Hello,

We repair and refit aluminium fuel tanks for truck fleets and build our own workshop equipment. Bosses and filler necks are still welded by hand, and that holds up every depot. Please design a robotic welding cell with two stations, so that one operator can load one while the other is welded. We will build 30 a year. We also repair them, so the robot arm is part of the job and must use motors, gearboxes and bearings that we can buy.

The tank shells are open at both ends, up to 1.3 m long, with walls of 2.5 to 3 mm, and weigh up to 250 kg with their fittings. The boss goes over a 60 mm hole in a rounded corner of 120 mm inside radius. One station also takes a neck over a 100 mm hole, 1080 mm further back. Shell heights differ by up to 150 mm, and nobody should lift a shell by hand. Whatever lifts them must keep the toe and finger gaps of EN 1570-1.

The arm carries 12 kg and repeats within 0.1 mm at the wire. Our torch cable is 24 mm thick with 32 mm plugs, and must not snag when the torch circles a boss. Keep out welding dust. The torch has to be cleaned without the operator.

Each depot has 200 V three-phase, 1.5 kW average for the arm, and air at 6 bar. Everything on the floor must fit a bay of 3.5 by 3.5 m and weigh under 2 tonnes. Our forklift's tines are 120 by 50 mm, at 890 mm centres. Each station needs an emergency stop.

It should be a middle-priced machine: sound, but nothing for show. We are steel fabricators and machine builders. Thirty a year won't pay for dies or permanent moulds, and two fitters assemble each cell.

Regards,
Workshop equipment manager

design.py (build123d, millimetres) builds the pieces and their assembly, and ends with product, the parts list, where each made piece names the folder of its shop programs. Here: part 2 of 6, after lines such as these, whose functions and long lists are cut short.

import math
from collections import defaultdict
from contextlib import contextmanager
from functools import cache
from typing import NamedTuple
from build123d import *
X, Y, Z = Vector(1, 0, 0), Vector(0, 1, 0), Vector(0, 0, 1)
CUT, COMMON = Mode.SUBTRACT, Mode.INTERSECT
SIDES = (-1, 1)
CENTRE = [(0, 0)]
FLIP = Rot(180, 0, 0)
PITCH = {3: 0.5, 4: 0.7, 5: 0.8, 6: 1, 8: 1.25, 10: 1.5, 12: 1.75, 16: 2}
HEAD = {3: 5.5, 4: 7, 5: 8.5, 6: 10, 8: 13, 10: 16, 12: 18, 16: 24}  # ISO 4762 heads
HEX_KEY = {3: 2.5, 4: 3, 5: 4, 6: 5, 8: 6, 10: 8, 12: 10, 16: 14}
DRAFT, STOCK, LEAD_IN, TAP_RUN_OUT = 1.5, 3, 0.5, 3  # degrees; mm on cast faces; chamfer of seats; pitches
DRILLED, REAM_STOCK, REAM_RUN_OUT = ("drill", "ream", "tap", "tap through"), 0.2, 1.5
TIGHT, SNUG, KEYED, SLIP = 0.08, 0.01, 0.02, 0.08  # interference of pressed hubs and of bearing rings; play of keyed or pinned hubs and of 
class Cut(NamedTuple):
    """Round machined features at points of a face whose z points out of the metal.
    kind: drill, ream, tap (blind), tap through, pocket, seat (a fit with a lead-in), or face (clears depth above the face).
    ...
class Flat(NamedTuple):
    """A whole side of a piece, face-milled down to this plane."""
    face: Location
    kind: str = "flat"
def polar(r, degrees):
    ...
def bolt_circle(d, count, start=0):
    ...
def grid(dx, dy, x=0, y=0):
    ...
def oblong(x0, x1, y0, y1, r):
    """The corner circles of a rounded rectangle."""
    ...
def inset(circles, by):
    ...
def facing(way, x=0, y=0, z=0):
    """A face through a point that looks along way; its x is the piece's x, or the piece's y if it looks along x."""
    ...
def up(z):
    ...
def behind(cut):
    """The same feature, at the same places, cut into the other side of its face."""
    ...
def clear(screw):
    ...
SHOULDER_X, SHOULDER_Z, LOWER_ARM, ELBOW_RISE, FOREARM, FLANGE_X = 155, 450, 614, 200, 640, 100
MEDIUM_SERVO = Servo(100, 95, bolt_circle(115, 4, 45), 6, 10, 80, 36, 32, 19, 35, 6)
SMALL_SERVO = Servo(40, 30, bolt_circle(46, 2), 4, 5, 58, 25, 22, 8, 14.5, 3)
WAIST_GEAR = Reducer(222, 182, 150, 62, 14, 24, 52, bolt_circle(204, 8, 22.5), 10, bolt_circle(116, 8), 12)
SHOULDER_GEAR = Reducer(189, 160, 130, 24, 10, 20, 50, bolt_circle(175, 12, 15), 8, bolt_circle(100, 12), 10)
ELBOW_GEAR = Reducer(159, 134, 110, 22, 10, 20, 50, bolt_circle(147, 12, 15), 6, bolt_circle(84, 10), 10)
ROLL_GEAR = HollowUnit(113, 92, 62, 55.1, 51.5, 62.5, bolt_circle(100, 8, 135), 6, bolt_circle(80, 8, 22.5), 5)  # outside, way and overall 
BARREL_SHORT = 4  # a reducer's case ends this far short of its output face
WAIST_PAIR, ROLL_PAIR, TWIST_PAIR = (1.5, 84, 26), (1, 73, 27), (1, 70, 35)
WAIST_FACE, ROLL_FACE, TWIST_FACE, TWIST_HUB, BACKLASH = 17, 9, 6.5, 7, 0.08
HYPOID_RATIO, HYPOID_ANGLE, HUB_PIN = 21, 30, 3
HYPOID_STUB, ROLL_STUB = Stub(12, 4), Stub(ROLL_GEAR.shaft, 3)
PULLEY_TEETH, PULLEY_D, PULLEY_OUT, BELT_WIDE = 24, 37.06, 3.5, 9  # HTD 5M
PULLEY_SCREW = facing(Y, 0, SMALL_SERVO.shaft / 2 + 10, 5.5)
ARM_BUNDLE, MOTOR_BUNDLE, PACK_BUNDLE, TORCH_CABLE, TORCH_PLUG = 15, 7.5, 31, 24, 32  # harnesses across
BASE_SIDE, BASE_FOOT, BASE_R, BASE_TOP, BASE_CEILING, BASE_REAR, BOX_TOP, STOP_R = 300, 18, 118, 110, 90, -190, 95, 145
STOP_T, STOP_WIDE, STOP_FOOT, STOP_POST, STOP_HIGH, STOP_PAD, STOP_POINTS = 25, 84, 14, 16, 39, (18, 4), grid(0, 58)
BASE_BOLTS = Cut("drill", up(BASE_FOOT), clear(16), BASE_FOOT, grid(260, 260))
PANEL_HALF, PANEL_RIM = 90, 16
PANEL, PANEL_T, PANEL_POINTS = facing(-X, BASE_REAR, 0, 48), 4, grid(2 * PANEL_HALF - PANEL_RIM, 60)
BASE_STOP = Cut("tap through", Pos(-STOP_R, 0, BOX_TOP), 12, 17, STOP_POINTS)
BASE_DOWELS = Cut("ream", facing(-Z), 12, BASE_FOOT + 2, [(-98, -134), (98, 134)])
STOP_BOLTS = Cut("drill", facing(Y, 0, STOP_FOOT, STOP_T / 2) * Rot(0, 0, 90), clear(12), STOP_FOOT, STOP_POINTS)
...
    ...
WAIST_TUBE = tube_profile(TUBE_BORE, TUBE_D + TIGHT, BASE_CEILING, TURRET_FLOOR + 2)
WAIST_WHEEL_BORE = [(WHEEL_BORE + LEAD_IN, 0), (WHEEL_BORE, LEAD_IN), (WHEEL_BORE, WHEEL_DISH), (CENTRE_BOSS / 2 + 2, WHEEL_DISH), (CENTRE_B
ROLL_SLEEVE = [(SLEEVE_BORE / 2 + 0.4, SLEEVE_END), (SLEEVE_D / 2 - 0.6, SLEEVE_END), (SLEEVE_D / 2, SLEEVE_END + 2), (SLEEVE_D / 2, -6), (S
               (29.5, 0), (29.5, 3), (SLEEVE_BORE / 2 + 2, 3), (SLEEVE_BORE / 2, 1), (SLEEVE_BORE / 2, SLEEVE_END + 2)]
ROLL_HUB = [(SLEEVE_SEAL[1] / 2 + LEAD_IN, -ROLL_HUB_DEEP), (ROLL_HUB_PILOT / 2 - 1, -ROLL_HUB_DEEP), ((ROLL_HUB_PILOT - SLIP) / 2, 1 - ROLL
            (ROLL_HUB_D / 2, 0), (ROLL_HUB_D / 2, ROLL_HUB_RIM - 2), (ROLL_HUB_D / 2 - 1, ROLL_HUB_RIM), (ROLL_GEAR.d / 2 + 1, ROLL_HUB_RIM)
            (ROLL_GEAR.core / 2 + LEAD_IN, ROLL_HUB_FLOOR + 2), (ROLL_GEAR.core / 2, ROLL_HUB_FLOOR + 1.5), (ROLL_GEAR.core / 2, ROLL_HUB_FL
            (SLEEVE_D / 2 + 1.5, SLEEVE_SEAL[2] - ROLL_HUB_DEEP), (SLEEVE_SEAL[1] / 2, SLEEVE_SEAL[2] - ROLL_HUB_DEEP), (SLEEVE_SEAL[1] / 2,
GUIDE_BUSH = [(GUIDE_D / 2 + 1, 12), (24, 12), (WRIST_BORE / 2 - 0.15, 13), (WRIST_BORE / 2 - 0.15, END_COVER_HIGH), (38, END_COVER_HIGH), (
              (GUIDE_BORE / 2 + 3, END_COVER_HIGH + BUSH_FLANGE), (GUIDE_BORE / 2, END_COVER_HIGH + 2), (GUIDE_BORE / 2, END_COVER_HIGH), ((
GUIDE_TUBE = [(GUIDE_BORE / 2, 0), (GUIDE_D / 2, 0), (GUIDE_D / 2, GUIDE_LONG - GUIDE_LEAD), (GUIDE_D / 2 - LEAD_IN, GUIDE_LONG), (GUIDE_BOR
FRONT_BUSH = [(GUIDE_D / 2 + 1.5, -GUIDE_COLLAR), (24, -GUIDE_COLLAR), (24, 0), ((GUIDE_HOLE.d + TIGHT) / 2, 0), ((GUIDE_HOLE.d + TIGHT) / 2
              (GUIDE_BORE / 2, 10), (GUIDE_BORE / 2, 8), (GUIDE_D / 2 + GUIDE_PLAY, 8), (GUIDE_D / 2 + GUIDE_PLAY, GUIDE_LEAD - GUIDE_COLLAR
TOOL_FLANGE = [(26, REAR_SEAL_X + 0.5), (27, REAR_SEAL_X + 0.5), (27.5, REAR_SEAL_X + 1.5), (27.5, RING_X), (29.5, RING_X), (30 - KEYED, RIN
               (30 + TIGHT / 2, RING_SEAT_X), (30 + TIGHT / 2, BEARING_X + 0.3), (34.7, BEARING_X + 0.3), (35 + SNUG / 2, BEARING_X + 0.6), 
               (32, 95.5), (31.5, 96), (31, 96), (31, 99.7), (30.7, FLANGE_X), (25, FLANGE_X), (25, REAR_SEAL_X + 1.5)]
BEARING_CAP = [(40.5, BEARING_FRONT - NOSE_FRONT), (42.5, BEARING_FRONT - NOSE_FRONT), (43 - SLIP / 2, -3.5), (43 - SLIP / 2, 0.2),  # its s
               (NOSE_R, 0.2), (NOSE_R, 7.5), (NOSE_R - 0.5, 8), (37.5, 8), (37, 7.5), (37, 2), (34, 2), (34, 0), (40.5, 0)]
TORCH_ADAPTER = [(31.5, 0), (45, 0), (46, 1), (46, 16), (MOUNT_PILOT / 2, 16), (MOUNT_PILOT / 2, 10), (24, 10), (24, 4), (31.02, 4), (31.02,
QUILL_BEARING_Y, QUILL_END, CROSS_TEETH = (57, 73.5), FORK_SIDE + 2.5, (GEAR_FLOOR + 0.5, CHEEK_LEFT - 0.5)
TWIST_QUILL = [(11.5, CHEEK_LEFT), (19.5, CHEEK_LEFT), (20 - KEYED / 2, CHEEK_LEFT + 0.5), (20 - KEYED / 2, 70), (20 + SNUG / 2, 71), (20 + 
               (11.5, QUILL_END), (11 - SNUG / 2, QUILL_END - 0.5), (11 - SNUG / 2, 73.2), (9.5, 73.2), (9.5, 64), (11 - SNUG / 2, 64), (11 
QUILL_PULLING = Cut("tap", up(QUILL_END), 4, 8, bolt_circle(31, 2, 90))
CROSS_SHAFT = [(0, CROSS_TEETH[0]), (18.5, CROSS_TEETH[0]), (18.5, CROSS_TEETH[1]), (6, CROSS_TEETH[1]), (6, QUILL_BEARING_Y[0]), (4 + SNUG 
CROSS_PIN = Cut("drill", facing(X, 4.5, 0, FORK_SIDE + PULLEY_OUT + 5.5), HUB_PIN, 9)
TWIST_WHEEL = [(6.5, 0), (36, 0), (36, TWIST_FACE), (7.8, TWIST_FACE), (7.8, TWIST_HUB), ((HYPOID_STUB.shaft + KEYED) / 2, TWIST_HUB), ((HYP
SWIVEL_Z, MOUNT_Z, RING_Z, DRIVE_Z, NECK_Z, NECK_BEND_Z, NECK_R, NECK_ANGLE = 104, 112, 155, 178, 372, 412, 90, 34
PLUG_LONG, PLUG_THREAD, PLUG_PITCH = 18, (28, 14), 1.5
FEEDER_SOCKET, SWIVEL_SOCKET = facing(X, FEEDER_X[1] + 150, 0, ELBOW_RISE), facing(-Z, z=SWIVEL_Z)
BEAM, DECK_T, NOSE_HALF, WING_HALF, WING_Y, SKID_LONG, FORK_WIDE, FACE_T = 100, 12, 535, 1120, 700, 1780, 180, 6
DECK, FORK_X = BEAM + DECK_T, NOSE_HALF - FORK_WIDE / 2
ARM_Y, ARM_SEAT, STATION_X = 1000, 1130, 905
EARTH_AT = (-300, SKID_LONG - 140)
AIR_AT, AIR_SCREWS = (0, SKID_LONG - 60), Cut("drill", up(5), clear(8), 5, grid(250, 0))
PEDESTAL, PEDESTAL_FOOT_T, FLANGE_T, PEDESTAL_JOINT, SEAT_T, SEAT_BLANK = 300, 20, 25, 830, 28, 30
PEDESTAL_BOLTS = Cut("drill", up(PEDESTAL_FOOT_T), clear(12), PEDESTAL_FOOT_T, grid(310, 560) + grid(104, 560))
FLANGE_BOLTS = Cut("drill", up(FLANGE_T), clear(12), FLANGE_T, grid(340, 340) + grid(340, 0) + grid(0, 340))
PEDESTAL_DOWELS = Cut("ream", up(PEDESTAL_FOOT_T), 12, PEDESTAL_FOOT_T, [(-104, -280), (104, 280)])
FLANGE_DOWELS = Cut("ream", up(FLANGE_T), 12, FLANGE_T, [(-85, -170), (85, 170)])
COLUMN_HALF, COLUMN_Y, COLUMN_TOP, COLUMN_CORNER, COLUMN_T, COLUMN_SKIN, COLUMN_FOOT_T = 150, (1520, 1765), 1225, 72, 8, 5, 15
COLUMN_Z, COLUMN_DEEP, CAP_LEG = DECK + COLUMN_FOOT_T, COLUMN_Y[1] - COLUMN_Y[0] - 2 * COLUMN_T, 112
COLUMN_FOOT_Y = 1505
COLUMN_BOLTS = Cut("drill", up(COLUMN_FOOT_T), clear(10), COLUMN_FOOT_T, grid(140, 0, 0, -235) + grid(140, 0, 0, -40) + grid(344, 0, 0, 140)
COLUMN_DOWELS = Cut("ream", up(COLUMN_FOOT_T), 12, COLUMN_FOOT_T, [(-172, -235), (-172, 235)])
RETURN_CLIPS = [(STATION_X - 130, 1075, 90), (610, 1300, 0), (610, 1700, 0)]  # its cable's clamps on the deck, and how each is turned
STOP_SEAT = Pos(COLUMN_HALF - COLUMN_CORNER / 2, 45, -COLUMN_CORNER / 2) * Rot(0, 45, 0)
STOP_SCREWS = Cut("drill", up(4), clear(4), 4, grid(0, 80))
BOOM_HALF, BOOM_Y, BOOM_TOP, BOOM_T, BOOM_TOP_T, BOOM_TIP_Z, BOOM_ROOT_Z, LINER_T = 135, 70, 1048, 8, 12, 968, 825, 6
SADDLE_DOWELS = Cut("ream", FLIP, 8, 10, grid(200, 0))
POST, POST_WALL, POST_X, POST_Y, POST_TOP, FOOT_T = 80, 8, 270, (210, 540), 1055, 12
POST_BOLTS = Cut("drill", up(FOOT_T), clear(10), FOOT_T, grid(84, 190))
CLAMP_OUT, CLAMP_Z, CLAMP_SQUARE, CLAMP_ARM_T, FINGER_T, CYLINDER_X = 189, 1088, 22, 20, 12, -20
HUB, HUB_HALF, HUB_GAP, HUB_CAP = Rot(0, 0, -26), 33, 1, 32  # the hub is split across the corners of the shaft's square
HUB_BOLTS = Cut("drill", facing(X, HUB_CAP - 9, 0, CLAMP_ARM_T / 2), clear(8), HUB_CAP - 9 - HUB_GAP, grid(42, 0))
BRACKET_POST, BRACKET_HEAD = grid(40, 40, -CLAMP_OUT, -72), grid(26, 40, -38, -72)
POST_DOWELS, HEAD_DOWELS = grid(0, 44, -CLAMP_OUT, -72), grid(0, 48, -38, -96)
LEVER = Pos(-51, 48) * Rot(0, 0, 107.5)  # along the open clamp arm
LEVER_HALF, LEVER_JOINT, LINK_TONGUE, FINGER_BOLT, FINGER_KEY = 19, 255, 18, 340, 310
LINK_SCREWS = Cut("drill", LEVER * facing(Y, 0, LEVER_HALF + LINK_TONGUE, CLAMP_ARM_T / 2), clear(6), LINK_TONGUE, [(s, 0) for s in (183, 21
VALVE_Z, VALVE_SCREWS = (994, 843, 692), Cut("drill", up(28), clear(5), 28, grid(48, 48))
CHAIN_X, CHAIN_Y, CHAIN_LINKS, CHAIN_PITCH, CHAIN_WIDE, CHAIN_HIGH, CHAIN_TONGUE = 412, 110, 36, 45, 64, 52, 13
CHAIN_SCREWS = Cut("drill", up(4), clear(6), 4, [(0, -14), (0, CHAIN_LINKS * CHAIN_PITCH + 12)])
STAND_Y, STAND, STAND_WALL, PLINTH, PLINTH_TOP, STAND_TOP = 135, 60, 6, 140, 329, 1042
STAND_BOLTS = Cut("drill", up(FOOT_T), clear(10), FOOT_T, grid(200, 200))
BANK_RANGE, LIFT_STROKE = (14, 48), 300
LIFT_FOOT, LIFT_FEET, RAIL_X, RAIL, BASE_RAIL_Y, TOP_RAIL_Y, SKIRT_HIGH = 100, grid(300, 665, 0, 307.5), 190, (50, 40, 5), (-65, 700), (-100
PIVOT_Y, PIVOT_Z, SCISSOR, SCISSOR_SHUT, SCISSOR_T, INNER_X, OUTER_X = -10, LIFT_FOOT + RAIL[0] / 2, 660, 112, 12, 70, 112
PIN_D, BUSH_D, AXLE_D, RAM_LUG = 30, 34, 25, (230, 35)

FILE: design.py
# shut, the table keeps the gaps of EN 1570-1: 50 over the base for toes, 30 between the arms and 25 beside them for fingers
SKIRT_X, SKIRT_LUGS, EAR_T = 221, (400, 880), 4
# the prop bar lies in the rear holes; in the front ones it blocks the raised scissors for service
PROP_D, PROP_Y = 20, (545, 680)
ARM_GAP = OUTER_X - INNER_X - SCISSOR_T - 2.5
RAM_EYE = INNER_X - ARM_GAP - 0.5
PUMP_Y, PUMP_SIZE, TIE_Z, PUMP_TRAY_T = 320, (120, 260, 108), 70, 5
BED_SCREW_X, BED_SCREW_Y = RAIL_X - 22, (-70, 200, 450, 850)
BED_HALF, BED_LONG, BED_Y, BED_T, BED_RIM = 243, 1400, 350, 4, 30
BANK_WIDE, BANK_HIGH, BANK_T, HINGE_X, HINGE_Z, STAY_Y = 290, 40, 5, 78, 9, 600
BANK_LIFT = 9  # from the hinge pins to the frame's lower edge, which swings clear of the leaves' knuckles
ROLLERS, ROLLER_PITCH, ROLLER_D, ROLLER_Z = 14, 100, 50, 30
ROLLER_YS = [(k - (ROLLERS - 1) / 2) * ROLLER_PITCH for k in range(ROLLERS)]
STAY_LONG, STAY_T, STAY_PIVOT, STAY_CLAMP, STAY_FACE = 290, 8, (90, 28), (222, 34), STAY_Y + BANK_T / 2 + 0.2
STAY_BREAK = 0.3  # leaves the pinch screw's head its seat beside the slot
CLEAT_SCREWS = Cut("drill", up(BANK_T), clear(6), BANK_T, grid(16, 0, -31, 17))
TROLLEY_Y = 2100


def scissor_angle(raised):
    return math.degrees(math.asin((SCISSOR_SHUT + raised) / SCISSOR))


def ram_end(raised):
    """The ram's upper pin, from its lower one, as (y, z)."""
    return Vector(0, SCISSOR_SHUT + raised) + Vector(*RAM_LUG).rotate(Axis.Z, -scissor_angle(raised))


def shifted(points, x=0, y=0):
    return [(px + x, py + y) for px, py in points]


def cleat_at(side, end):
    """A stay's cleat on the bed's top, its upright face against the stay."""
    return Pos(side * STAY_CLAMP[0], end * STAY_FACE) * Rot(0, 0, 90 * end) * Pos(0, -17)


RAM_SHUT = ram_end(0).length
RAM_STROKE = ram_end(LIFT_STROKE).length - RAM_SHUT
DECK_CUTS = [Cut("tap through", up(DECK_T), d, DECK_T, points) for d, points in (
    (12, shifted(PEDESTAL_BOLTS.points, 0, ARM_Y)),
    (10, [p for s in SIDES for p in shifted(COLUMN_BOLTS.points, s * STATION_X, COLUMN_FOOT_Y)]),
    (10, shifted(STAND_BOLTS.points, 0, STAND_Y) + [p for s in SIDES for y in POST_Y for p in shifted(POST_BOLTS.points, s * POST_X, y)]),
    (8, [EARTH_AT, *shifted(AIR_SCREWS.points, *AIR_AT)]),
    (6, [p for s in SIDES for p in shifted(CHAIN_SCREWS.points, s * CHAIN_X, CHAIN_Y)] + [(s * x, y) for s in SIDES for x, y, _ in RETURN_CLIPS]))]
DECK_DOWELS = Cut("ream", up(DECK_T), 12, DECK_T, shifted(PEDESTAL_DOWELS.points, 0, ARM_Y) + [p for s in SIDES for p in shifted(COLUMN_DOWELS.points, s * STATION_X, COLUMN_FOOT_Y)])
DECK_CUTS += [DECK_DOWELS]
PEDESTAL_FLANGE_CUTS = [FLANGE_BOLTS._replace(kind="tap through", d=12), FLANGE_DOWELS]
SEAT_FACE = facing(-Z, z=SEAT_BLANK - SEAT_T)
SEAT_DOWELS = behind(BASE_DOWELS)._replace(face=SEAT_FACE, depth=SEAT_T)
ARM_SEAT_CUTS = [Flat(SEAT_FACE), Cut("tap through", SEAT_FACE, 16, SEAT_T, BASE_BOLTS.points), SEAT_DOWELS]
SEAT_TOOLING = Cut("drill", FLIP, 6.6, SEAT_BLANK, grid(170, 80) + grid(0, 190))  # hold-down holes, which also drain the base
BOOM_DOWELS = SADDLE_DOWELS._replace(face=up(BOOM_TOP_T), depth=BOOM_TOP_T)
PLINTH_TOP_CUTS = [STAND_BOLTS._replace(kind="tap through", d=10)]
REAR_POST_CUTS = [Cut(kind, facing(Y, 0, POST / 2, CLAMP_Z - DECK - FOOT_T), 8, POST_WALL, [(x + CLAMP_OUT, -z) for x, z in holes]) for kind, holes in (("tap through", BRACKET_POST), ("ream", POST_DOWELS))]
FRONT_POST_CUTS = REAR_POST_CUTS + [Cut("tap through", facing(-Y, 0, -POST / 2, -DECK - FOOT_T), 5, POST_WALL, [p for z in VALVE_Z for p in shifted(VALVE_SCREWS.points, 0, z)])]
CLAMP_ARM_CUTS = [Cut("tap", LINK_SCREWS.face * up(-LINK_TONGUE), 6, 14, LINK_SCREWS.points), Cut("tap", HUB * facing(X, -HUB_GAP, 0, CLAMP_ARM_T / 2), 8, 14, HUB_BOLTS.points)]
FINGER_CUTS = [Cut("tap through", LEVER * Pos(FINGER_BOLT, 0, FINGER_T), 12, FINGER_T),
               Cut("drill", LEVER * Pos(FINGER_KEY, 0, FINGER_T), 12, FINGER_T)]  # for a pin that rides in the link's slot and keeps the finger from turning
PUMP_SCREWS, THROTTLE_SCREWS = Cut("drill", up(5), clear(6), 5, grid(80, PUMP_SIZE[1] + 24)), Cut("drill", up(6), clear(5), 6, grid(98, 0))
PUMP_TRAY_CUTS = [Cut("tap through", Pos(0, PUMP_Y, PUMP_TRAY_T), 6, PUMP_TRAY_T, PUMP_SCREWS.points)]
LIFT_TIE_CUTS = [Cut("tap through", facing(-X, -20, 0, 110), 5, 5, grid(0, 98))]
LIFT_EAR = ([(110, -24), (110, 0), (-40, 0)], EAR_T, 88, [Cut("drill", Pos(78, 44), 14, EAR_T)])
BED_SCREWS = Cut("drill", Pos(0, BED_LONG / 2 - BED_Y), clear(6), BED_T, [(s * BED_SCREW_X, y) for s in SIDES for y in BED_SCREW_Y])
STAY_BAR_CUTS = [Cut("tap through", up(BANK_T), 8, BANK_T, [STAY_PIVOT])]
BANK_RAIL_CUTS = [Cut("drill", up(BANK_T), clear(8), BANK_T, [(y, ROLLER_Z) for y in ROLLER_YS])]
COLUMN_CAP = ([(COLUMN_HALF, -CAP_LEG), (COLUMN_HALF, -COLUMN_CORNER), (COLUMN_HALF - COLUMN_CORNER, 0), (COLUMN_CORNER - COLUMN_HALF, 0), (-COLUMN_HALF, -COLUMN_CORNER), (-COLUMN_HALF, -CAP_LEG)],
              COLUMN_SKIN, COLUMN_DEEP, [Cut("tap through", STOP_SEAT, 4, COLUMN_SKIN, STOP_SCREWS.points)])
BED_PLATE = ([(BED_HALF, -BED_RIM), (BED_HALF, 0), (-BED_HALF, 0), (-BED_HALF, -BED_RIM)], BED_T, BED_LONG,
             [Cut("drill", Pos(0, BED_LONG / 2) * cleat_at(side, end), clear(6), BED_T, CLEAT_SCREWS.points) for side in SIDES for end in SIDES] + [BED_SCREWS])
BASE_RAIL_CUTS = [Cut("drill", facing(-Y, z=y - BASE_RAIL_Y[0]), d + 0.5, RAIL[2]) for y, d in ((PIVOT_Y, PIN_D), *[(y, PROP_D) for y in PROP_Y])]
TOP_RAIL_CUTS = [Cut("drill", facing(-Y, z=PIVOT_Y - TOP_RAIL_Y[0]), PIN_D + 0.5, RAIL[2]),  # both flanges are tapped, so that one rail serves for both sides
                 *[Cut("tap through", facing(X * s, s * RAIL[0] / 2, RAIL_X - BED_SCREW_X, y - TOP_RAIL_Y[0]), 6, RAIL[2]) for s in SIDES for y in BED_SCREW_Y]]
CLEAT_PINCH = Cut("drill", facing(X, 0, 17, STAY_CLAMP[1]), clear(8), BANK_T)
STAY_CLEAT = ([(-48, 0), (0, 0), (0, STAY_CLAMP[1] + 11)], BANK_T, 34, [CLEAT_SCREWS, CLEAT_PINCH])


def track_roller(arm_x):
    long = RAIL_X - RAIL[2] - arm_x - SCISSOR_T - 1
    r, root = RAIL[0] / 2 - RAIL[2] - 0.5, 5  # its chamfer clears the channel's root radius
    return [(AXLE_D / 2 + 0.5, 0), (17, 0), (17, long - 34), (r, long - 34), (r, long - root), (r - root, long),
            (AXLE_D / 2 + 0.1, long), (AXLE_D / 2 + 0.1, long - 50), (AXLE_D / 2 + 0.5, long - 51)]


def pin_cuts(long):
    return [Cut("tap", face, 12, 20) for face in (FLIP, up(long))]


def spacer_long(arm_x):
    return RAIL_X - RAIL[2] - arm_x - SCISSOR_T - 2.5


# ---------------------------------------------------------------- sketches and features
def tangents(circles):
    """For each circle of a counter-clockwise outline: where the outline meets it, the middle of its arc, and where it leaves. A negative radius is hollow."""
    normals = []
    for (x0, y0, r0), (x1, y1, r1) in zip(circles, circles[1:] + circles[:1]):
        normals.append(math.degrees(math.atan2(y1 - y0, x1 - x0) - math.acos((r0 - r1) / math.hypot(x1 - x0, y1 - y0))))
    arcs = []
    for k, (x, y, r) in enumerate(circles):
        turn = (normals[k] - normals[k - 1]) % 360 - (360 if r < 0 else 0)
        arcs.append([Vector(x, y) + Vector(*polar(r, normals[k - 1] + turn * share)) for share in (0, 0.5, 1)])
    return arcs


def round_circles(circles):
    """A sketch of arcs and their common tangents."""
    arcs = tangents(circles)
    return upward(Face(Wire([edge for before, arc in zip(arcs[-1:] + arcs, arcs) for edge in (Edge.make_line(before[2], arc[0]), Edge.make_three_point_arc(*arc))])))


def cornered(corners):
    """A sketch through corners (x, y) or (x, y, radius)."""
    sketch = Face(Wire.make_polygon([c[:2] for c in corners]))
    for x, y, r in (c for c in corners if len(c) == 3):
        sketch = sketch.fillet_2d(r, [min(sketch.vertices(), key=lambda v: math.hypot(v.X - x, v.Y - y))])
    return upward(sketch)


def upward(face):
    return face if face.normal_at().Z > 0 else -face


def disc(r, x=0, y=0):
    return Pos(x, y) * Face(Wire.make_circle(r))


def slot(x0, x1, wide, y=0):
    return round_circles([(x0, y, wide / 2), (x1, y, wide / 2)])


def polygon(across_flats, sides):
    return cornered(bolt_circle(across_flats / math.cos(math.pi / sides), sides, 0 if sides == 6 else 180 / sides))


def prism(sketch, z0, z1, at=Pos(), mode=Mode.ADD):
    extrude(at * up(z0) * sketch, z1 - z0, mode=mode)


def block(x0, x1, y0, y1, z0, z1, edge=0, at=Pos(), mode=Mode.ADD):
    box = Solid.make_box(x1 - x0, y1 - y0, z1 - z0, Plane((x0, y0, z0)))
    add(at * (box.fillet(edge, box.edges()) if edge else box), mode=mode)


def rod(d, z0, z1, points=CENTRE, at=Pos(), mode=Mode.ADD):
    with Locations(*[at * Pos(x, y, (z0 + z1) / 2) for x, y in points]):
        Cylinder(d / 2, abs(z1 - z0), mode=mode)


def lathe(profile, at=Pos(), mode=Mode.ADD):
    revolve(at * Rot(90, 0, 0) * cornered(profile), Axis(at), mode=mode)


def removed(cut):
    """The solids that a feature takes away."""
    if cut.kind == "flat":
        return [cut.face * Solid.make_cylinder(1000, 20)]
    if cut.kind == "window":
        return [cut.face * Solid.extrude(round_circles(cut.circles), -Z * cut.depth)]
    r, floor = cut.d / 2, -cut.depth
    wall = [(r, 0), (r, -floor if cut.kind == "face" else floor)]
    if cut.kind == "tap":
        wall += [(r - PITCH[cut.d] / 2, floor), (r - PITCH[cut.d] / 2, floor - TAP_RUN_OUT * PITCH[cut.d])]
    if cut.kind == "ream":
        wall += [(r - REAM_STOCK / 2, floor), (r - REAM_STOCK / 2, floor - REAM_RUN_OUT)]
    if cut.kind == "seat":
        wall[:1] = [(r + LEAD_IN, 0), (r, -LEAD_IN)]
    tool = Solid.revolve(Face(Wire.make_polygon([(x, 0, z) for x, z in [(cut.boss / 2, 0), *wall, (cut.boss / 2, wall[-1][1])]])), 360, Axis.Z)
    return [cut.face * Pos(*point) * tool for point in cut.points]


def machine(cuts):
    """Faces and bores in turn, then all the small holes."""
    small = [cut for cut in cuts if cut.kind in DRILLED]
    for batch in [[cut] for cut in cuts if cut.kind not in DRILLED] + [small] * bool(small):
        add([solid for cut in batch for solid in removed(cut)], mode=CUT, clean=False)


def plate(sketch, t, cuts=(), windows=(), broken=0):
    """broken: the chamfer along the sketch's edges, on both faces."""
    with BuildPart() as piece:
        extrude(sketch, t)
        if broken:
            chamfer(piece.faces().filter_by(Plane.XY).edges(), broken)
        for window in windows:
            extrude(window, t, mode=CUT)
        machine(cuts)
    return piece.part


def turned(profile, cuts=()):
    with BuildPart() as piece:
        lathe(profile)
        machine(cuts)
    return piece.part


def ring(bore, d, wide):
    return turned([(bore / 2, 0), (d / 2, 0), (d / 2, wide), (bore / 2, wide)])


def drafted(sketch, parting, above, below=0, edge=0, edge_below=None):
    """A cast body that leans in both ways from its parting plane, with rounded edges."""
    with BuildPart(mode=Mode.PRIVATE) as body:
        for high, r, end in ((above, edge, -1), (-below, edge if edge_below is None else edge_below, 0)):
            if high:
                extrude(sketch if high > 0 else -sketch, abs(high), taper=DRAFT)
            if high and r:
                fillet(body.faces().sort_by(Axis.Z)[end].edges(), r)
    return parting * body.part


def flowing(rows, at=Pos(), wall=0, full=2.8):
    """A body lofted along z through rows (z, x0, x1, y0, y1). Each section is widest on the parting plane y = 0, and leans in from it."""
    sections, lean = [], math.tan(math.radians(2 * DRAFT))
    for z, x0, x1, y0, y1 in rows:
        halves = []
        for high in (y0 + wall, y1 - wall):
            unit = [(1, 0), *[polar(1, a) for a in (8, 25, 45, 65, 82, 98, 115, 135, 155, 172)], (-1, 0)]
            points = [Vector((x0 + x1) / 2 + ((x1 - x0) / 2 - wall) * math.copysign(abs(c) ** (2 / full), c) * (1 - lean * s ** (2 / full)), high * s ** (2 / full), z) for c, s in unit]
            halves.append(Edge.make_spline(points, parameters=list(range(len(points)))))
        sections.append(Wire(halves))
    return at * Solid.make_loft(sections)


def flank(module, teeth, radius):
    """Half the angle that an involute tooth of 20 degrees spans at a radius."""
    involute = lambda a: math.tan(a) - a
    base = module * teeth / 2 * math.cos(math.radians(20))
    return math.degrees((math.pi / 2 - BACKLASH / module) / teeth + involute(math.radians(20)) - involute(math.acos(min(base / radius, 1))))


def toothed(teeth, levels):
    """A gear's section from (radius, half angle) at root, pitch and tip; a tooth lies on +x."""
    edges = []
    for k in range(teeth):
        rise, fall = ([polar(r, 360 * k / teeth + s * half) for r, half in levels] for s in SIDES)
        following = polar(levels[0][0], 360 * (k + 1) / teeth - levels[0][1])
        edges += [Edge.make_three_point_arc(*rise), Edge.make_line(rise[2], fall[2]), Edge.make_three_point_arc(*fall[::-1]), Edge.make_line(fall[0], following)]
    return Face(Wire(edges))


def spur_section(module, teeth):
    return toothed(teeth, [(r, flank(module, teeth, r)) for r in (module * (teeth / 2 + a) for a in (-1.25, 0, 1))])


def key(servo, z0, z1, play=0, mode=Mode.ADD):
    """A DIN 6885 key on +x, or with play its keyway."""
    block(0, servo.shaft / 2 + 0.4 * servo.key + play, -servo.key / 2, servo.key / 2, z0, z1, mode=mode)


def spur_gear(module, teeth, wide, bore, servo=None):
    with BuildPart() as gear:
        extrude(spur_section(module, teeth), wide)
        machine([Cut("seat", FLIP, bore, wide / 2), Cut("seat", up(wide), bore, wide / 2)])
        if servo:
            key(servo, 0, wide, 0.3, CUT)
    return gear.part


# ---------------------------------------------------------------- standard parts
def make_screw(d, length):
    with BuildPart() as screw:
        tip, edge = min(0.12 * d, 0.6), 0.1 * d
        lathe([(0, -length), (d / 2 - tip, -length), (d / 2, tip - length), (d / 2, 0), (HEAD[d] / 2, 0), (HEAD[d] / 2, d - edge), (HEAD[d] / 2 - edge, d), (0, d)])
        prism(polygon(HEX_KEY[d], 6), 0.45 * d, d, mode=CUT)
    return screw.part


def make_set_screw(d, length):
    with BuildPart() as screw:
        tip = min(0.12 * d, 0.6)
        lathe([(0, -length), (d / 2 - tip, -length), (d / 2, tip - length), (d / 2, 0), (0, 0)])
        prism(polygon(d / 2, 6), -0.39 * min(length, 2 * d), 0, mode=CUT)
    return screw.part


def make_dowel(d, length):
    return turned([(0, 0), (0.4 * d, 0), (d / 2, 0.1 * d), (d / 2, length - 0.1 * d), (0.4 * d, length), (0, length)])


def diamond_pin(d, length, shank, play=KEYED):
    """Beyond its shank it is relieved to two lands, 0.2 d wide as in DIN 6321, so that it locates along x only: along y it gives 2.5 times its play each way."""
    with BuildPart() as pin:
        lands, seat, lead = (d - play) / 2, d / 2 + SNUG, 0.1 * d
        lathe([(0, 0), (seat - lead, 0), (seat, lead), (seat, shank), (lands, shank), (lands, length - lead), (lands - lead, length), (0, length)])
        for s in SIDES:
            prism(cornered([(-d, -s * 0.15 * d), (0, s * 0.35 * d), (d, -s * 0.15 * d), (0, s * d)]), shank, length, mode=CUT)
    return pin.part


def nut(d, across, high):
    return plate(polygon(across, 6), high, windows=[disc(d / 2)])


def inner_ring(bore, d, wide):
    return ring(bore, bore + 0.32 * (d - bore), wide)


def outer_ring(bore, d, wide):
    return ring(bore + 0.32 * (d - bore) + 0.2, d, wide)


def loop_clamp(bore, screw, wide):
    """A cushioned clamp: the screw stands at the origin, the loop runs along y on its -x side."""
    loop = facing(Y, *loop_centre(bore, screw))
    with BuildPart() as clamp:
        block(-screw - 4, screw + 1, -wide / 2, wide / 2, 0, 3)
        block(-screw - 4, -screw - 1, -wide / 2, wide / 2, 0, loop.position.Z)
        rod(bore + 6, -wide / 2, wide / 2, at=loop)
        rod(bore, -wide / 2, wide / 2, at=loop, mode=CUT)
        rod(clear(screw), 0, 3, mode=CUT)
    return clamp.part


def loop_centre(bore, screw):
    return -screw - 4 - bore / 2, 0, bore / 2 + 7


# ---------------------------------------------------------------- servo motors (z = 0 on the flange, shaft toward +z) and reducers
def servo_stator(s):
    with BuildPart() as stator:
        if len(s.holes) == 4:
            prism(round_circles(oblong(-s.flange / 2, s.flange / 2, -s.flange / 2, s.flange / 2, s.flange / 10)), -s.ear, 0)
        else:
            prism(slot(-8, 8, s.flange - 2), -s.ear, 0)
        prism(polygon(0.95 * s.flange, 8), -s.stator, -s.ear)
        if len(s.holes) == 4:
            flutes = [tuple(Vector(0.475 * s.flange, 0.12 * s.flange * k).rotate(Axis.Z, 90 * side))[:2] for side in range(4) for k in (-1, 0, 1)]
            rod(0.07 * s.flange, -s.stator, -s.ear - 8, flutes, mode=CUT)
        rod(s.pilot, 0, 0.4 * s.ear)
        rod(clear(s.screw), -s.ear, 0, s.holes, mode=CUT)
        rod(0.55 * s.flange + 1, 6 - s.stator, -s.ear - 2, mode=CUT)
        rod(s.shaft + 0.1, -s.stator, s.ear, mode=CUT)
    return stator.part


def servo_rotor(s):
    with BuildPart() as rotor:
        rod(s.shaft, -s.stator - s.brake - 8, s.reach)
        chamfer(rotor.edges().sort_by(Axis.Z)[-1], LEAD_IN)
        rod(0.55 * s.flange, 6.2 - s.stator, -s.ear - 2.2)  # magnet drum
        rod(0.6 * s.flange, -s.stator - 9, -s.stator - 5)  # brake disc
        key(s, 0.4 * s.reach, s.reach - 1)
    return rotor.part


def servo_brake(s):
    rear = -s.stator - s.brake
    with BuildPart() as brake:
        lathe([(0, rear), (0.47 * s.flange, rear), (0.49 * s.flange, rear + 0.3 * s.brake), (0.49 * s.flange, -s.stator), (0, -s.stator)])
        if len(s.holes) == 4:
            rod(0.07 * s.flange, rear + 0.3 * s.brake, -s.stator, bolt_circle(0.96 * s.flange, 24), mode=CUT)  # cooling ribs
            rod(0.08 * s.flange, rear - 4, rear, bolt_circle(0.84 * s.flange, 4, 45))  # tie screws
            block(0.4 * s.flange, s.flange / 2 + 6, -14, 14, -s.stator - 32, -s.stator - 4, 3)  # power socket
        rod(0.6 * s.flange + 2, -s.stator - 9.2, -s.stator - 4.8, mode=CUT)
        rod(s.shaft + 1, rear, -s.stator, mode=CUT)
    return brake.part


def servo_encoder(s):
    front, r = -s.stator - s.brake, 0.37 * s.flange
    with BuildPart() as encoder:
        prism(polygon(2 * r, 8), front - 0.5 * s.encoder, front)
        extrude(up(front - 0.5 * s.encoder) * FLIP * polygon(2 * r, 8), 0.5 * s.encoder, taper=25)
        block(0, 0.45 * s.flange, -r / 4 - 8, r / 4 + 8, front - s.encoder - 1, front - s.encoder + 19, 2)  # socket housing
        rod(s.shaft + 1, front - 9, front, mode=CUT)
    return encoder.part


def reducer_case(g):
    with BuildPart() as case:
        lathe(tube_profile(g.core + 0.2, g.pilot - SLIP, -g.back, g.length - BARREL_SHORT))
        lathe(tube_profile(g.core + 4, g.d, 0, g.flange))
        rod(g.core + 6.2, 3.9, g.length - 11.9, mode=CUT)  # race of the output bearing
        rod(clear(g.case_screw), 0, g.flange, g.case_holes, mode=CUT)
    return case.part


def reducer_carrier(g):
    with BuildPart() as carrier:
        lathe(tube_profile(g.bore + 0.2, g.core - SLIP, 1 - g.back, g.length))
        lathe(tube_profile(g.core - 4, g.core + 6, 4, g.length - 12))
        rod(g.bore + 10.2, 3.9, 16.1, mode=CUT)
        machine([Cut("drill", up(g.length), g.core_screw, 2 * g.core_screw, g.core_holes)])
    return carrier.part


def reducer_input(g, z0, z1, servo=None, keyed=None):
    """The input gear or wave generator: plain, or with a keyed sleeve for a motor, or with a keyed stub."""
    with BuildPart() as shaft:
        rod(g.bore, z0, z1)
        rod(g.bore + 10, 4, 16)
        if keyed:
            key(keyed, z0 + 1, z0 + 9)
        if servo:
            end = GEAR_Y - MOTOR_Y + servo.reach + 1
            rod(servo.shaft + 14, z0, -g.back)
            rod(servo.shaft, z0, end, mode=CUT)
            key(servo, z0, end, 0.3, CUT)
    return shaft.part


def make_roll_case():
    g = ROLL_GEAR
    with BuildPart() as case:
        lathe(tube_profile(g.shaft + 0.2, g.d - SLIP, 3, g.length))
        rod(g.core + 0.2, 0, 26.2, mode=CUT)
        rod(g.core + 6.2, 7.9, 20.1, mode=CUT)  # race of the output bearing
        machine([Cut("drill", up(g.length), g.case_screw, 2 * g.case_screw, g.case_holes)])
    return case.part


def make_roll_carrier():
    g = ROLL_GEAR
    with BuildPart() as carrier:
        lathe(tube_profile(g.shaft + 0.2, g.core - SLIP, 0, 26))
        lathe(tube_profile(g.core - 4, g.core + 6, 8, 20))
        rod(g.shaft + 10.2, 3.9, 16.1, mode=CUT)
        machine([Cut("drill", FLIP, g.core_screw, 2 * g.core_screw, g.core_holes)])
    return carrier.part


def make_roll_input():
    g = ROLL_GEAR
    with BuildPart() as shaft:
        rod(g.shaft, 1, g.overall)
        rod(g.shaft + 10, 4, 16)
        rod(g.shaft + 4, g.length + 0.5, g.length + 2)  # shoulder for the wheel
        key(ROLL_STUB, g.length + 2, g.overall - 1)
        rod(g.way, 0, g.overall, mode=CUT)
    return shaft.part


def make_waist_input():
    """The centre gear runs in one bearing inside the reducer, and with its journal in a second beyond the wheel."""
    journal, end = (CENTRE_BEARING[0] + SNUG) / 2, -CENTRE_BEARING_Z - CENTRE_BEARING[2]
    with BuildPart() as shaft:
        add(reducer_input(WAIST_GEAR, -CENTRE_BEARING_Z, 40))
        lathe([(0, end), (journal - LEAD_IN, end), (journal, end + LEAD_IN), (journal, 0), (0, 0)])
        rod(TUBE_D + 2, end, 40, mode=CUT)
    return shaft.part


def make_waist_wheel():
    with BuildPart() as wheel:
        extrude(spur_section(*WAIST_PAIR[:2]), WAIST_FACE)
        lathe([(0, 0), *WAIST_WHEEL_BORE, (0, WAIST_FACE)], mode=CUT)
    return wheel.part


def make_waist_pinion():
    return spur_gear(*WAIST_PAIR[::2], WAIST_FACE, MEDIUM_SERVO.shaft + KEYED, MEDIUM_SERVO)


def make_twist_wheel():
    with BuildPart() as wheel:
        lathe(TWIST_WHEEL)
        prism(spur_section(*TWIST_PAIR[:2]), 0, TWIST_HUB, mode=COMMON)
        key(HYPOID_STUB, 0, TWIST_HUB, 0.3, CUT)
    return wheel.part


def make_roll_wheel():
    return spur_gear(*ROLL_PAIR[:2], ROLL_FACE, ROLL_STUB.shaft + 2 * KEYED, ROLL_STUB)


def make_roll_pinion():
    return spur_gear(*ROLL_PAIR[::2], ROLL_FACE, SMALL_SERVO.shaft + KEYED, SMALL_SERVO)


def make_hypoid_pinion():
    """Along the bend axis' direction, from the twist axis. Its two threads and the ring's 42 teeth are not drawn"""
    tail, r = CHEEK_LEFT + TAIL_BEARING[2], HYPOID_STUB.shaft / 2
    with BuildPart() as pinion:
        lathe([(0, 19), (4.5, 19), (5.4, 30), (5.4, 37), (r, 38), (r, tail - 0.5), (r - 0.5, tail), (0, tail)])
        rod(15.5, GEAR_FLOOR, GEAR_FLOOR + 1)
        key(HYPOID_STUB, GEAR_FLOOR + 1, GEAR_FLOOR + TWIST_HUB)
    return pinion.part


def make_hypoid_ring():
    with BuildPart() as gear:
        lathe([(30.5, RING_X), (39, RING_X), (39, RING_X + 8), (37, RING_X + 8), (37, BEARING_X), (30.5, BEARING_X), (30, BEARING_X - 0.5), (30, RING_X + 0.5)])
        prism(slot(-0.5, BEARING_X - RING_PIN_X, DRIVE_PIN.d + KEYED), -2, 7, DRIVE_PIN.face * Rot(0, 0, 90), CUT)
        machine([Cut("drill", KEEPER_PIN.face * up(7), clear(KEEPER_PIN.d), 9)])
    return gear.part


def make_belt_pulley(motor=False, pinned=False):
    """Only the motor's has an outer flange, so that the belt slips on from the side."""
    with BuildPart() as pulley:
        rod(PULLEY_D, 0.7, 11)
        rod(3, 0.7, 11, bolt_circle(PULLEY_D - 1.2, PULLEY_TEETH), mode=CUT)
        rod(PULLEY_D + 5, 0, 0.7)
        if motor:
            rod(PULLEY_D + 5, 10.3, 11)
        if pinned:
            rod(12, -1, 0)
            rod(HUB_PIN, -20, 20, at=facing(X, z=5.5), mode=CUT)
        else:
            key(SMALL_SERVO, 0, 11, 0.3, CUT)
            rod(4, -12, 6, at=PULLEY_SCREW, mode=CUT)
        rod(SMALL_SERVO.shaft + KEYED, -1, 11, mode=CUT)
    return pulley.part


def belt(span):
    return plate(slot(0, span, PULLEY_D + 3.4), BELT_WIDE, windows=[slot(0, span, PULLEY_D)])


# ---------------------------------------------------------------- castings: the outside as moulded, the core with its prints, then the machining
def casting(outside, core, cuts):
    with BuildPart() as piece:
        add(outside)
        add(core, mode=CUT)
        machine(cuts)
    return piece.part


@cache
def base_outside():
    parting, half = up(-STOCK), BASE_SIDE / 2
    with BuildPart() as body:
        add(drafted(round_circles(oblong(-half, half, -half, half, 20)), parting, BASE_FOOT + STOCK + 2, edge=3))
        add(drafted(disc(BASE_R), parting, BASE_TOP + 3 + 2 * STOCK, edge=12))
        add(drafted(round_circles(oblong(BASE_REAR - STOCK - 2, -40, -PANEL_HALF - 6, PANEL_HALF + 6, 10)), parting, BOX_TOP + STOCK + 2, edge=5))
    return body.part


@cache
def base_core():
    parting = up(-STOCK)
    with BuildPart() as core:
        add(drafted(disc(BASE_R - 12), parting, BASE_CEILING + 1, 40, 8, 0))
        add(drafted(round_circles(oblong(BASE_REAR + 12, -40, 10 - PANEL_HALF, PANEL_HALF - 10, 10)), parting, 86, 40, 5, 0))
        for point in BASE_CLIP.points:
            add(drafted(disc(12, *point), BASE_CLIP.face * up(-40), 42), mode=CUT)
        add(drafted(pad(36, 96, 8), BASE_STOP.face * FLIP, 16, edge=2), mode=CUT)  # pad under the waist stop
    return core.part

def make_arm_base():
    return casting(base_outside(), base_core(), BASE_CUTS + BASE_TOOLING)


def stop_rib(x, z, radius, first, last):
    """A curved lug on the reducer's side of a boss, which the lower arm's bumper meets just past each end of its range."""
    ends = [Vector(x, z) + Vector(*polar(radius, a)) for a in (first, (first + last) / 2, last)]
    with BuildSketch(mode=Mode.PRIVATE) as sketch:
        SlotArc(Edge.make_three_point_arc(*ends), 22)
    return drafted(upward(sketch.face()), facing(-Y), 70, edge=3)


def boss_hollow(seat, gear, r):
    """The recess for a reducer and the way for its input, as moulded: narrowest on the parting plane."""
    wide, floor = gear.pilot / 2 - STOCK, STOCK - gear.back - 1
    lathe([(0, -80), (r + 0.5, -80), (r - 1, GEAR_Y), (r, floor), (wide - 1, floor), (wide, 10), (0, 10)], seat, CUT)


@cache
def turret_outside():
    parting, (rear, front) = facing(-Y), TURRET_RIM
    with BuildPart() as body:
        add(flowing(TURRET_ROWS, full=2.3))
        lathe([(0, TURRET_FOOT - 10), (TURRET_R, TURRET_FOOT - 10), (TURRET_R, TURRET_FLOOR - 14, 10), (100, TURRET_FLOOR + 2), (0, TURRET_FLOOR + 2)])
        add(drafted(cornered([(rear[0], TURRET_FOOT - 5.5), (front[0], TURRET_FOOT - 5.5), front, rear]), parting, 132, 132), mode=COMMON)
        add(turret_upright())
        add(drafted(round_circles(oblong(84, 128, 500, 566, 8)), parting, 40, 4, 3))  # zero mark block
        add(stop_rib(SHOULDER_X, SHOULDER_Z, 122, -137, -64))
        add(drafted(round_circles(oblong(8, 38, 190, 292, 8)), parting, 132, edge=4))  # rib for the harness clamp
        add(drafted(round_circles(oblong(-137, -90, 180, TURRET_FLOOR + 4, 6)), parting, 54, 54, 4))  # pad for the waist motor
        add(drafted(round_circles(oblong(100, STOP_R + 17, TURRET_FOOT - 5.5, 196, 4)), parting, 47, 47, 3))  # boss for the waist stop
        boss_hollow(SHOULDER_SEAT, SHOULDER_GEAR, 35)
    return body.part


@cache
def turret_upright():
    return drafted(round_circles(UPRIGHT), facing(-Y), STOCK - GEAR_Y, MOTOR_Y + STOCK, 4, 6)


@cache
def turret_core():
    inside = flowing(TURRET_ROWS, wall=TURRET_WALL, full=2.3)
    with BuildPart() as core:
        add(inside)
        add(drafted(cornered([(-160, TURRET_FLOOR - 10), (260, TURRET_FLOOR - 10), (260, 394), (120, 394), (-160, 270)]), facing(-Y), 150, 150), mode=COMMON)
        block(-200, 300, -200, 200, 100, BOWL_FLOOR, mode=CUT)
        add(turret_upright(), mode=CUT)
        block(70, 300, -200, -20, 100, 420, mode=CUT)
        block(120, 300, -30, 4, 100, 420, mode=CUT)
        add(drafted(round_circles(UPRIGHT_HOLLOW), facing(-Y), 80, 20) & inside)
        r, top, boss = WAIST_GEAR.pilot / 2 - 3.5, TURRET_FOOT + GEAR_CEILING - STOCK, TURRET_FOOT + CENTRE_BEARING_Z - STOCK
        with BuildPart(mode=Mode.PRIVATE) as gear_room:
            lathe([(0, 100), (r, 100), (r, top - 2, 4), (CENTRE_BOSS / 2 + 4, top), (CENTRE_BOSS / 2 + STOCK, boss), (21, boss), (21, TURRET_FLOOR + 8), (0, TURRET_FLOOR + 8)])
            add(drafted(rectangle(-100, 100, 115, 240), facing(-Y), 100, 100), mode=COMMON)
        add(gear_room.part)
    return core.part


def make_turret():
    return casting(turret_outside(), turret_core(), [*TURRET_CUTS, *TURRET_TOOLING, WAIST_GREASE])


def stop_lug():
    return drafted(pad(LUG_SIDE, LUG_SIDE, 3), Pos(), LUG_HIGH)


@cache
def lower_arm_outside():
    parting = facing(-Y, y=ARM_PARTING)
    with BuildPart() as body:
        add(drafted(round_circles(LOWER_OUTLINE), parting, ARM_PARTING - ARM_OUT, ARM_IN - ARM_PARTING, 16, 7))
        for hub, gear in zip(HUBS, (SHOULDER_GEAR, ELBOW_GEAR)):
            add(drafted(disc(74, *hub), parting, ARM_PARTING - ARM_OUT + STOCK))
            add(drafted(disc(gear.pilot / 2 - 2, *hub), facing(-Y, y=ARM_IN), 14, edge=4), mode=CUT)
        add(drafted(Pos(SPARE_X, SPARE_Z) * pad(*SPARE_SIZE, 10), parting, 20, ARM_IN - ARM_PARTING, 5, 2))
        add([at * stop_lug() for at in STOP_LUGS])
    return body.part


@cache
def lower_arm_core():
    parting, deep = facing(-Y, y=ARM_PARTING), ARM_PARTING - ARM_OUT - ARM_WALL
    with BuildPart() as core:
        add(drafted(round_circles(inset(LOWER_OUTLINE, ARM_WALL)), parting, deep, ARM_IN - ARM_PARTING - ARM_WALL, 7, 4))
        for hub, r in zip(HUBS, (96, 82)):
            rod(2 * r, -60, 60, [hub], parting, CUT)
        for at in STOP_LUGS:
            add(drafted(pad(64, 72, 8), at * FLIP, ARM_WALL + LUG_BACKING, edge=4), mode=CUT)  # thicker wall under each stop
        for x, z0, z1 in ((-15, 30, 125), (-20, LOWER_ARM - 110, LOWER_ARM - 30)):
            block(x - 22, x + 22, ARM_OUT + ARM_WALL + 2, HUB_FLOOR - STOCK - 2, z0, z1, 6)  # cable ways into the hubs
        for hub in HUBS:
            add(drafted(disc(HUB_BORE / 2 - STOCK, *hub), facing(-Y, y=HUB_FLOOR - STOCK), 80))
        for hole in CORE_HOLES:
            add(drafted(disc(CORE_HOLE_D / 2 + 1, *hole), parting, 0, 70))
    return core.part


def make_lower_arm():
    return casting(lower_arm_outside(), lower_arm_core(), LOWER_ARM_CUTS)


def barrel(profile, axis, parting, x0, x1):
    """A round body whose axis lies along x in the parting plane; its ends lean in for draft."""
    with BuildPart(mode=Mode.PRIVATE) as body:
        lathe(profile, axis)
        add(drafted(cornered([(x0, -100), (x1, -100), (x1, 300), (x0, 300)]), parting, 100, 100), mode=COMMON)
    return body.part


@cache
def elbow_outside():
    parting, axis, thick = facing(-Y), facing(X, z=ELBOW_RISE), (STOCK - GEAR_Y, MOTOR_Y + STOCK)
    with BuildPart() as body:
        add(flowing(NECK_ROWS, Rot(0, 90 - NECK_SLOPE, 0) * Rot(0, 0, 180)).mirror(Plane.XZ))
        add(barrel([(0, 80), (BARREL_R + 4, 80), (BARREL_R + 4, 112), (BARREL_R, 120), (BARREL_R, 260), (0, 260)], axis, parting, BARREL_REAR - 5, BARREL_FRONT + 5))
        for s in SIDES:
            block(80, 130, s * (BARREL_R + 5.5) - 5, s * (BARREL_R + 5.5) + 5, 150, 250, mode=CUT)  # flats on the collar, on which it lies to be machined
        add(drafted(disc(ELBOW_R), parting, *thick, 3, 6))
        add(drafted(round_circles(oblong(-52, -2, 50, TOP_PAD.face.position.Z + 4, 5)), parting, 43, 4, 2))
        add(drafted(round_circles(oblong(REAR_PAD.face.position.X - 4, -50, -42, -10, 5)), parting, 43, 4, 2))
        add(drafted(disc(HATCH_D / 2 + 2, HATCH.position.X, HATCH.position.Z), parting, 0, HATCH.position.Y + STOCK))
        add(drafted(disc(25, NECK_INLET.position.X, NECK_INLET.position.Z), parting, STOCK - NECK_INLET.position.Y))
        add(drafted(round_circles(oblong(*GUIDE_LUG_X, ELBOW_RISE + 70, GUIDE_LUG_TOP, 6)), parting, 11, 11, 3))  # lug for a cable guide
        for stop in (ELBOW_RIB, ELBOW_LUG):
            add(stop_rib(0, 0, *stop))
        radius, first, last = ELBOW_LUG
        add(drafted(round_circles([(*polar(70, 45), 8), (*polar(radius, 50), 10), (*polar(radius, first), 10), (*polar(70, last), 8)]), parting, 43, 4, 2))  # web under the lug
        boss_hollow(ELBOW_SEAT, ELBOW_GEAR, 30)
        prism(cornered([(-11, -16, 3), (11, -16, 3), (14, 26), (-14, 26)]), 0, 6, NECK_OUTLET, CUT)  # flat for the motor lead's gland
    return body.part


@cache
def elbow_core():
    rear, front = BULKHEAD[0] - STOCK, BULKHEAD[1] + 2.5
    with BuildPart() as core:
        add(flowing([(76, -82, 37, -35, 26), *NECK_ROWS[2:6]], Rot(0, 90 - NECK_SLOPE, 0) * Rot(0, 0, 180), NECK_WALL).mirror(Plane.XZ))
        block(rear - 4, 300, -100, 100, 0, 300, mode=CUT)
        add(barrel([(0, 50), (70, 50), (70, rear), (23, rear), (23, front), (71, front), (71, 300), (0, 300)], facing(X, z=ELBOW_RISE), facing(-Y), 62, 285))
        add(drafted(disc(26, HATCH.position.X, HATCH.position.Z), facing(-Y), 0, HATCH.position.Y + 30))
    return core.part


def make_elbow_housing():
    return casting(elbow_outside(), elbow_core(), [*ELBOW_CUTS, GREASE_PORTS, *NECK_GLANDS])


@cache
def forearm_outside():
    with BuildPart() as body:
        prism(round_circles(FOREARM_OUTLINE), -FORK_SIDE - 4.7, FORK_SIDE + 4.7, facing(-Y))
        plan = cornered(FORK_PLAN)
        loft([up(z) * Face(plan.outer_wire().offset_2d(-abs(z) * math.tan(math.radians(DRAFT)) - 0.1)) for z in (-60, 0, 85)], ruled=True, mode=COMMON)
        add(barrel([(0, ROOT_X - 10), (ROOT_R, ROOT_X - 10), (ROOT_R, ROOT_X + 20, 4), (62, ROOT_X + 32, 20), (26, ROOT_X + 85), (0, ROOT_X + 85)], facing(X), Pos(), ROOT_X - 5, 0))
        block(ROOT_X - 10, ROOT_X + 40, -40, 40, -80, -71.8, mode=CUT)  # flat for the vise
    return body.part


@cache
def forearm_core():
    with BuildPart() as core:
        prism(round_circles(MOTOR_ROOM), 10 - FORK_SIDE, FORK_SIDE - 10, facing(-Y))
        fillet(core.faces().filter_by(Axis.Y).edges(), 3)
        mouth = GUIDE_HOLE.d / 2 - STOCK
        add(barrel([(0, ROOT_X - 50), (31, ROOT_X - 50), (31, ROOT_X + 26), (25, ROOT_X + 36), (25, ROOM_FRONT), (mouth, ROOM_FRONT), (mouth, -150), (0, -150)], facing(X), Pos(), ROOT_X - 40, -170))
    return core.part


def make_forearm():
    return casting(forearm_outside(), forearm_core(), FOREARM_CUTS)


@cache
def wrist_outside():
    with BuildPart() as body:
        add(barrel([(0, NOSE_REAR - 4), (36, NOSE_REAR - 4), (NOSE_R, RING_X, 8), (NOSE_R, 100), (0, 100)], facing(X), Pos(), NOSE_REAR - 1, NOSE_FRONT + 4))
        right = [(0, 0, 39), (NOSE_FRONT - 2, -22, 8), (NOSE_FRONT - 2, 22, 8)]
        left = [(x + 2 * STOCK * (x + r == NOSE_FRONT), y, r) for x, y, r in CHEEK_OUTLINE]
        for y0, y1, outline in ((CHEEK_RIGHT - STOCK, -27, right), (25, CHEEK_LEFT + STOCK + 1, left)):
            with BuildPart(mode=Mode.PRIVATE) as cheek:
                prism(round_circles(outline), -80, 80, facing(Y))
                add(drafted(cornered([(-50, y0), (NOSE_FRONT + 4, y0), (NOSE_FRONT + 4, y1), (-50, y1)]), Pos(), 50, 80), mode=COMMON)
            add(cheek.part)
        add(drafted(round_circles(oblong(56, 82, -24, 24, 8)), Pos(), 68, 0, 4))  # pad for the zero mark
        add(drafted(round_circles(oblong(56, 82, -24, 38, 8)), Pos(), 0, -GREASE_IN.face.position.Z, 4))  # pad for the grease inlet
    return body.part


@cache
def wrist_core():
    return barrel([(0, -10), (21, -10), (21, 42), (31, 42), (36, 54), (36, 130), (0, 130)], facing(X), Pos(), 4, 117)


def make_wrist_body():
    return casting(wrist_outside(), wrist_core(), WRIST_CUTS)


# ---------------------------------------------------------------- covers and small pieces of the arm
def forearm_cover(side):
    with BuildPart() as cover:
        extrude(round_circles(cover_circles(FOREARM_OUTLINE, side)), COVER_HIGH)
        fillet(cover.faces().sort_by(Axis.Z)[-1].edges(), COVER_EDGE)
        machine(COVER_CUTS[side])
    return cover.part


def make_left_forearm_cover():
    return forearm_cover(1)


def make_right_forearm_cover():
    return forearm_cover(-1)


def make_hub_cover():
    return turned(HUB_COVER, [HUB_COVER_SCREWS, HUB_GLAND])


def make_elbow_end_cover():
    return turned(END_COVER, END_COVER_CUTS)


def make_elbow_hatch():
    return plate(disc(HATCH_D / 2), HATCH_SCREWS.depth, [HATCH_SCREWS])


def make_waist_tube():
    return turned(WAIST_TUBE)


def make_roll_sleeve():
    return turned(ROLL_SLEEVE)


def make_tool_flange():
    return turned(TOOL_FLANGE, [FLANGE_HOLES, FLANGE_DOWEL, DRIVE_PIN, KEEPER_PIN])


def make_bearing_cap():
    return turned(BEARING_CAP, CAP_CUTS)


def make_torch_adapter():
    return turned(TORCH_ADAPTER, ADAPTER_CUTS)


def make_twist_quill():
    return turned(TWIST_QUILL, [QUILL_PULLING])


def make_cross_shaft():
    with BuildPart() as shaft:
        lathe(CROSS_SHAFT)
        rod(40, *CROSS_TEETH, mode=CUT)
        prism(spur_section(*TWIST_PAIR[::2]), *CROSS_TEETH)
        machine([CROSS_PIN])
    return shaft.part


def make_cross_spacer():
    return turned(tube_profile(8.2, 12, 0, QUILL_BEARING_Y[1] - QUILL_BEARING_Y[0] - QUILL_BEARING[2], 0.3))


def make_gear_cover():
    return plate(round_circles(CHEEK_OUTLINE), GEAR_COVER_T, GEAR_COVER_CUTS)


def make_guide_tube():
    return turned(GUIDE_TUBE)


def make_guide_bush():
    return turned(GUIDE_BUSH, [BUSH_SCREWS])


def make_front_guide_bush():
    with BuildPart() as bush:
        lathe(FRONT_BUSH)
        rod(GUIDE_GROOVE_D, *GUIDE_GROOVE_Z, mode=CUT)
    return bush.part


def make_guide_seal():
    with BuildPart() as seal:
        Torus((GUIDE_D + GUIDE_GROOVE_D) / 4, GUIDE_CORD / 2)
    return seal.part


def make_roll_hub():
    return turned(ROLL_HUB, ROLL_HUB_CUTS)


def make_mesh_shim():
    """Ground at assembly until the hypoid has 0.02 of backlash."""
    return ring(*MESH_SHIM)


def load_ring(gear):
    """It spreads the hub screws' preload over the casting."""
    r = math.hypot(*gear.core_holes[0])
    return plate(disc(r + LOAD_RING_WIDE / 2), LOAD_RING_T, windows=[disc(r - LOAD_RING_WIDE / 2 - 2), *[disc(clear(gear.core_screw) / 2, *p) for p in gear.core_holes]])


def make_shoulder_load_ring():
    return load_ring(SHOULDER_GEAR)


def make_elbow_load_ring():
    return load_ring(ELBOW_GEAR)


def make_motor_plate():
    """Its slots tension the belt."""
    slots = [slot(x - BELT_TAKE_UP, x + BELT_TAKE_UP, clear(4)) for x, _ in MOTOR_PLATE_POINTS]
    return plate(round_circles(oblong(-44, 44, -19, 19, 12)), MOTOR_PLATE_T, MOTOR_PLATE_CUTS, [disc(SMALL_SERVO.pilot / 2 + 0.15), *slots])


def make_connector_panel():
    window = Pos(*SOCKET_AT) * round_circles(oblong(-22, 22, -28, 28, 2))
    return plate(round_circles(oblong(-PANEL_HALF, PANEL_HALF, -42, 42, 6)), PANEL_T, [PANEL_SCREWS, *PANEL_CUTS], [window])


def make_backup_board():
    wide, high = BOARD_SIZE
    return plate(round_circles(oblong(-wide / 2, wide / 2, -high / 2, high / 2, BOARD_CORNER)), BOARD_T, windows=[*[disc(1.6, *p) for p in BOARD_POINTS], *[disc(1.32, *p) for p in shifted(CELL_PEGS, *CELL_AT)]])


def make_board_spacer():
    with BuildPart() as spacer:
        prism(polygon(5.5, 6), 0, STANDOFF)
        rod(3, -PANEL_T, 0)
        rod(3, 2, STANDOFF, mode=CUT)
    return spacer.part


def make_base_socket():
    with BuildPart() as socket:
        prism(round_circles(oblong(-25, 25, -39, 39, 4)), 0, 5)
        prism(round_circles(oblong(-24, 24, -28, 28, 4)), 5, 28)
        prism(round_circles(oblong(-21, 21, -25, 25, 3)), 12, 28, mode=CUT)
        prism(round_circles(oblong(-21, 21, -27, 27, 3)), -20, 0)
        rod(clear(4), 0, 5, SOCKET_POINTS, mode=CUT)
    return socket.part


def make_waist_stop():
    """One stands on the base and one hangs from the turret. An overrun at full speed bends their posts, and they are then changed."""
    half = [(STOP_WIDE / 2, 0), (STOP_WIDE / 2, STOP_FOOT, 2), (STOP_POST / 2, STOP_FOOT, 6), (STOP_POST / 2, STOP_HIGH)]
    return plate(cornered(half + [(-x, *rest) for x, *rest in half[::-1]]), STOP_T, [STOP_BOLTS])


def make_stop_pad():
    high, t = STOP_PAD
    return plate(rectangle(-high / 2, high / 2, -STOP_T / 2, STOP_T / 2), t)


def make_arm_bumper():
    """An overrun at full speed cuts through it onto the lug, and it is then changed."""
    with BuildPart() as bumper:
        extrude(pad(*BUMPER_SIZE), LUG_HIGH)
        fillet(bumper.faces().sort_by(Axis.Z)[-1].edges(), 1.5)
        add(stop_lug(), mode=CUT)
        prism(pad(BUMPER_GROOVE, 2 * LUG_SIDE, 1), BUMPER_SEAT, LUG_HIGH, mode=CUT)
    return bumper.part


def make_bumper_plate():
    return plate(pad(BUMPER_GROOVE - 1, BUMPER_SIZE[1], 2), BUMPER_PLATE_T, windows=[disc(clear(BUMPER_SCREWS.d) / 2, *p) for p in BUMPER_SCREWS.points])


def cable_gland(thread, long, across, high, bore):
    """It stands on z = 0; its cap nut squeezes a rubber insert onto the bundle."""
    r = across / 2
    with BuildPart() as gland:
        lathe([(bore / 2 + 2, -long), (thread / 2 - LEAD_IN, -long), (thread / 2, LEAD_IN - long), (thread / 2, 8), (r - 0.5, 8), (r - 0.5, high, 3),
               (bore / 2 + 1, high), (bore / 2, high - 2), (bore / 2, high - 12), (bore / 2 + 1, high - 13), (bore / 2 + 1, 1 - long)])
        prism(polygon(across, 6), 0, 4)
        prism(polygon(across, 6), 8, high - 5)
        rod(bore, -long, high, mode=CUT)
        rod(bore + 2, 1 - long, high - 13, mode=CUT)
    return gland.part


def make_port_cap():  # rubber plugs and seals are drawn as they sit, squeezed
    return turned([(0, -8), (7, -8), (8, -7), (8, 0), (15, 0), (15, 4), (12, 4), (12, 18), (10, 20), (0, 20)])


# ---------------------------------------------------------------- torch and wire feeder
def make_torch_mount():
    with BuildPart() as mount:
        pilot = (MOUNT_PILOT - SLIP) / 2
        lathe([(18, MOUNT_Z - 1.8), (pilot - 0.3, MOUNT_Z - 1.8), (pilot, MOUNT_Z - 1.5), (pilot, MOUNT_Z), (46, MOUNT_Z), (46, 140), (45, 141), (46, 142), (46, RING_Z), (0, RING_Z), (0, 150), (18, 150)])
        rod(48.1, 124.95, 140.05, mode=CUT)  # race of the swivel
        rod(clear(5), MOUNT_Z, RING_Z, MOUNT_HOLES.points, mode=CUT)
        rod(MOUNT_DOWEL.d + KEYED, MOUNT_Z, MOUNT_Z + 8, MOUNT_DOWEL.points, mode=CUT)
    return mount.part


def make_cable_swivel():
    """The torch cable is plugged into it, and the mount turns round it"""
    return turned([(0, SWIVEL_Z), (17.95, SWIVEL_Z), (17.95, 125), (24, 125), (24, 140), (17.95, 140), (17.95, 149.5), (0, 149.5)], [Cut("drill", SWIVEL_SOCKET, *PLUG_THREAD)])

def make_torch_cable_plug():
    d, deep = PLUG_THREAD
    return turned([(0, 1 - deep), (d / 2 - 1, 1 - deep), (d / 2, 2 - deep), (d / 2, 0), (TORCH_PLUG / 2, 0), (TORCH_PLUG / 2, PLUG_LONG - 4), (TORCH_CABLE / 2 + 1, PLUG_LONG), (0, PLUG_LONG)])


def make_shock_sensor():
    return turned([(0, RING_Z), (48, RING_Z), (48, DRIVE_Z, 2), (0, DRIVE_Z)], [Cut("drill", up(DRIVE_Z), clear(5), DRIVE_Z - RING_Z, MOUNT_HOLES.points), Cut("drill", up(DRIVE_Z), 16, 21)])
